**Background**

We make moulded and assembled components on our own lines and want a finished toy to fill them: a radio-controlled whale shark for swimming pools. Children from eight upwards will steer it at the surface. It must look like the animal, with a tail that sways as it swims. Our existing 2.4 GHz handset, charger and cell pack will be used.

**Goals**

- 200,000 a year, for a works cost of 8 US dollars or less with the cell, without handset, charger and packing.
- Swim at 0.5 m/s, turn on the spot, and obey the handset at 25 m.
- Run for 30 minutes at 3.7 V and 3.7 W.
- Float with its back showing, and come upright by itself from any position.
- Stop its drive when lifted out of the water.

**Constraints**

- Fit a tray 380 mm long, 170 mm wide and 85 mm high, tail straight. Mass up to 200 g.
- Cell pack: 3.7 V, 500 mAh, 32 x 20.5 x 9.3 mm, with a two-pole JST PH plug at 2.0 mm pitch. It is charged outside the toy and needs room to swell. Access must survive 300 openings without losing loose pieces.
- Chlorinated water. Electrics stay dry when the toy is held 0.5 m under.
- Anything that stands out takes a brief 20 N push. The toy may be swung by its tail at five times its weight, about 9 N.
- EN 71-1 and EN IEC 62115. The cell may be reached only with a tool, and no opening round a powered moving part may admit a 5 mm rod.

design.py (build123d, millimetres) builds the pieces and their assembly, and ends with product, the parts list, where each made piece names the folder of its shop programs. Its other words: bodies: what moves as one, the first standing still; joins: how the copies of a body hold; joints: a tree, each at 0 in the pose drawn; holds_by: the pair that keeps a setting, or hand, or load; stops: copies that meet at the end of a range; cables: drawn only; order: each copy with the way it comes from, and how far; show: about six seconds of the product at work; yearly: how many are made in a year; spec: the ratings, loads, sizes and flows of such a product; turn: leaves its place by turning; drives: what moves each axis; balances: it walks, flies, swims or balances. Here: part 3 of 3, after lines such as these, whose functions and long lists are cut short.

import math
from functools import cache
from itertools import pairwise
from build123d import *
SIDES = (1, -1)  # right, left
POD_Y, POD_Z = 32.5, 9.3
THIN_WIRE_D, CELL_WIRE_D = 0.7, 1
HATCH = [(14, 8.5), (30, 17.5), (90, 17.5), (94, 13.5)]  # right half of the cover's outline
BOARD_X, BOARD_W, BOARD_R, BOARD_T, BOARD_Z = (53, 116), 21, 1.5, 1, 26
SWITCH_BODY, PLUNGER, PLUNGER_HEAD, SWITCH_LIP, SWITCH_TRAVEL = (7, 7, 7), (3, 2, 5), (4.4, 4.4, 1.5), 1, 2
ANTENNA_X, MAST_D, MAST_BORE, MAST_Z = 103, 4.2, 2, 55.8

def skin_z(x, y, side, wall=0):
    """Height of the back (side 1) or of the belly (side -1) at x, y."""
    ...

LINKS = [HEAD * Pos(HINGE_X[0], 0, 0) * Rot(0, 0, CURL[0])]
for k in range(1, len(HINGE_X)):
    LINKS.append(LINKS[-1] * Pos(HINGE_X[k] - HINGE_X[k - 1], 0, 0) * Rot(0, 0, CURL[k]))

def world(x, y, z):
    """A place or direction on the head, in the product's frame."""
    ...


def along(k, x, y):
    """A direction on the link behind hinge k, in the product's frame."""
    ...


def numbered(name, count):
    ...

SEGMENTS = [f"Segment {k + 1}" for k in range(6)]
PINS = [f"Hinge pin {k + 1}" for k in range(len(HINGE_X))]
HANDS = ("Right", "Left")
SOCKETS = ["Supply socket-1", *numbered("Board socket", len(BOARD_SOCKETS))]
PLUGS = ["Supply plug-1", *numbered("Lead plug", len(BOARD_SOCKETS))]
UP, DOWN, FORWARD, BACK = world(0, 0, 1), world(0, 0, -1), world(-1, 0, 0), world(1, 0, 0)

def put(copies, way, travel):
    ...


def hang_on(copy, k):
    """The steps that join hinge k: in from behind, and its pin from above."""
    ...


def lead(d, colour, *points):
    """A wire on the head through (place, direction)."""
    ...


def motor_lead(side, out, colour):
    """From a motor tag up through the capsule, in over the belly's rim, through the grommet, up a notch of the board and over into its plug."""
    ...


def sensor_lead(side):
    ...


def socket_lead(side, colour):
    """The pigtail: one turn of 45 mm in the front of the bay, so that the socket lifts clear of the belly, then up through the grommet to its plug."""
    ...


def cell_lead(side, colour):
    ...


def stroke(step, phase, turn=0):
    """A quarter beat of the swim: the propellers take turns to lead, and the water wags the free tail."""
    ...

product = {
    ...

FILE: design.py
    "joins": [
        *[[copy, "Belly-1", "press"] for copy in numbered("Sensor pin", 2) + numbered("Lead seal", 2)],  # the pins are also potted in their cups
        *[[copy, "Belly-1", "press"] for copy in numbered("Lid insert", 4)],  # heat-set
        ["Switch stem-1", "Switch plunger-1", "press"],
        ["Supply seal-1", "Belly-1", "press"],
        ["Cell socket-1", "Ballast-1", "rests"],
        ["Cell plug-1", "Cell socket-1", "press"],  # a friction lock that the owner pulls at every charge
        *[[plug, socket, "press"] for plug, socket in zip(PLUGS, SOCKETS)],
        *[[clip, pin, "clamp"] for clip, pin in zip(numbered("Sensor clip", 2), numbered("Sensor pin", 2))],
        *[[seal, capsule, "press"] for seal, capsule in zip(numbered("Shaft seal", 2), numbered("Motor capsule", 2))],
        *[[copy, "Receiver board-1", "solder"] for copy in ["Main switch-1", *SOCKETS]],
        ["Back float-1", "Hull frame-1", "glue"],
        ["Nose float-1", "Belly-1", "glue"],
        ["Stern float-1", "Segment 4-1", "glue"],
        ["Ballast-1", "Cell lid-1", "glue"],
        ["Cell pad-1", "Ballast-1", "glue"],
        ["Belly cover-1", "Cell lid-1", "snap"],
        *[[f"{name}-{k}", f"Motor capsule-{k}", "glue"] for name in ("Motor", "Motor cap") for k in (1, 2)],
        *[[f"{hand} propeller-1", f"Motor shaft-{k + 1}", "press"] for k, hand in enumerate(HANDS)],
        *[[f"{hand} pelvic fin-1", "Segment 2-1", "glue"] for hand in HANDS],
        ["Anal fin-1", "Segment 4-1", "glue"],
        *[[f"{pin}-1", f"{ahead}-1", "press"] for pin, ahead in zip(PINS, ["Belly", *SEGMENTS])],
    ],
    # Supply: the 3.7 V cell (1 A mean, 2.2 A for an instant at start) reaches the board by its keyed plug, the pigtail and the pigtail's keyed plug.
    # The main switch works a MOSFET in the plus line, and so cuts both drives, the controller and the radio's 3.3 V rail (regulator, 15 mA).
    # Each motor (0.5 A; stalled, 1.0 to 1.3 A in this circuit) has its own MOSFET bridge (4 A), a resettable fuse against a short, and a pair of leads
    # through a grommet to a keyed plug. The controller reads the current on a shunt, holds each motor to a mean of 0.49 A,
    # and stops one that takes over 0.75 A for 0.3 s.
    # The motor leads are soldered to the tags, and potted where they leave the capsules; solder and potting aren't drawn
    # The two sensor pins go by their clips and a keyed plug to the controller's water input and to ground. Each pair of leads reaches only its own socket.
    # The antenna is a stiff quarter wave, soldered to the board; its free end stands in the frame's mast.
    "cables": [
        *[cell_lead(s, colour) for s, colour in zip(SIDES, ("red", "black"))],
        *[socket_lead(s, colour) for s, colour in zip(SIDES, ("red", "black"))],
        *[motor_lead(s, out, colour) for s in SIDES for out, colour in zip(SIDES, ("red", "blue"))],
        *[sensor_lead(s) for s in SIDES],
        lead(THIN_WIRE_D, "white", ((ANTENNA_X, 0, BOARD_Z + BOARD_T), (0, 0, 1)), ((ANTENNA_X, 0, MAST_Z - 1.3), (0, 0, 1))),
    ],
    "order": [
        {"put": ["Belly-1"]},
        put(numbered("Sensor pin", 2), DOWN, 15),
        put(numbered("Lid insert", 4), DOWN, 14),
        put(numbered("Sensor clip", 2), UP, 18),
        put("Supply seal-1", UP, 10),  # after the pigtail's socket has gone down through its hole
        put([f"{hand} guard-1" for hand in HANDS], DOWN, 20),
        put(numbered("Guard foot screw", 2), DOWN, 20),
        *[step for k, (hand, s) in enumerate(zip(HANDS, SIDES), 1) for step in (
            {"group": f"{hand.lower()} drive", "steps": [
                {"put": [f"Motor-{k}", f"Motor shaft-{k}"]},
                put(f"Shaft seal-{k}", BACK, 10),  # the shaft then carries it into its pocket
                put(f"Motor capsule-{k}", BACK, 32),
                put(f"Motor cap-{k}", FORWARD, 8),
                put(f"{hand} propeller-1", BACK, 8)]},
            put(f"@{hand.lower()} drive", UP, 25),
            # the plug goes in through the hull's side first, and the grommet follows on its leads
            {"put": [f"Lead seal-{k}"], "path": [world(0, s * 5, 0), world(0, 0, 15)]})],
        put([f"{hand} pectoral fin-1" for hand in HANDS], UP, 20),
        put(numbered("Fin screw", 2), UP, 20),
        put(numbered("Guard screw", 4), DOWN, 20),
        put("Switch boot-1", UP, 25),
        put("Switch sleeve-1", UP, 25),
        put(numbered("Sleeve screw", 2), UP, 22),
        {"group": "receiver", "steps": [{"put": ["Receiver board-1"]}, put(SOCKETS, UP, 6),
                                        put(["Main switch-1", "Switch plunger-1"], DOWN, 8), put("Switch stem-1", DOWN, 6)]},
        put("@receiver", UP, 25),
        put(numbered("Board screw", 3), UP, 10),
        put(PLUGS, UP, 8),
        {"group": "hull top", "steps": [{"put": ["Hull frame-1"]}, put("Hull gasket-1", DOWN, 6)]},
        put("@hull top", UP, 35),
        put(numbered("Hull screw", 6), UP, 40),
        put("Back float-1", UP, 32),
        put("Nose float-1", UP, 25),
        put("Tail bracket-1", UP, 8),
        put(numbered("Bracket screw", 2), UP, 14),
        *hang_on("Segment 1-1", 0),
        put("Upper shell-1", UP, 50),
        put(numbered("Body screw", 4), DOWN, 24),
        {"group": "pelvic segment", "steps": [{"put": ["Segment 2-1"]}, put([f"{hand} pelvic fin-1" for hand in HANDS], DOWN, 10)]},
        {"group": "anal segment", "steps": [{"put": ["Segment 4-1"]}, put("Anal fin-1", DOWN, 6), put("Stern float-1", along(3, -1, 0), 30)]},
        *[step for k, copy in enumerate(["@pelvic segment", "Segment 3-1", "@anal segment", "Segment 5-1", "Segment 6-1", "Tail fin-1"], 1) for step in hang_on(copy, k)],
        put("Lid seal-1", DOWN, 10),
        put("Cell-1", DOWN, 22),
        {"group": "connector", "steps": [{"put": ["Cell socket-1"]}, put("Cell plug-1", world(0, 1, 0), 8)]},
        put("@connector", DOWN, 20),
        {"group": "lid", "steps": [{"put": ["Cell lid-1"]}, put("Ballast-1", UP, 14), put("Cell pad-1", UP, 10)]},
        put("@lid", DOWN, 18),
        put(numbered("Lid screw", 4), DOWN, 14),
        {**put("Belly cover-1", DOWN, 10), "turn": {"at": world(HATCH[0][0], 0, skin_z(HATCH[0][0], 0, -1)), "axis": world(0, 1, 0), "angle": 55}},
    ],
    "show": [
        {"move": {"main switch": SWITCH_TRAVEL}, "seconds": 0.4},
        *[stroke(k + 1, 90 * k) for k in range(8)],
        stroke(9, 0, -0.35),
        stroke(10, 90, 0.35),
    ],
    "spec": {
        "grams": 154, "volts": 3.7, "watts": 3.7, "run_hours": 0.5,
        # brief loads: a child's firm finger on what stands out, and the toy swung by its tail at five times its weight
        "loads": [
            *[{"on": "Right pectoral fin-1", "newtons": 20, "way": way, "at": world(106, 70, 16)} for way in (UP, DOWN)],
            {"on": "Upper shell-1", "newtons": 20, "way": world(0, 1, 0), "at": world(122, 0, 72)},
            {"on": "Right guard-1", "newtons": 20, "way": UP, "at": world(97, POD_Y + 2, 0.5)},
            {"on": "Right guard-1", "newtons": 20, "way": DOWN, "at": world(110, POD_Y, 0.5)},
            {"on": "Right pelvic fin-1", "newtons": 20, "way": UP, "at": list((LINKS[1] * Pos(6, 24, 16)).position)},
            {"on": "Anal fin-1", "newtons": 20, "way": along(3, 0, 1), "at": list((LINKS[3] * Pos(14, 0, 15)).position)},
            *[{"on": "Tail fin-1", "newtons": 20, "way": way, "at": list((LINKS[6] * Pos(35, 0, 38)).position)} for way in (along(6, 0, 1), DOWN)],
            {"on": "Tail fin-1", "newtons": 9, "way": along(6, 1, 0), "at": list((LINKS[6] * Pos(20, 0, 31)).position)},
        ],
    },
}
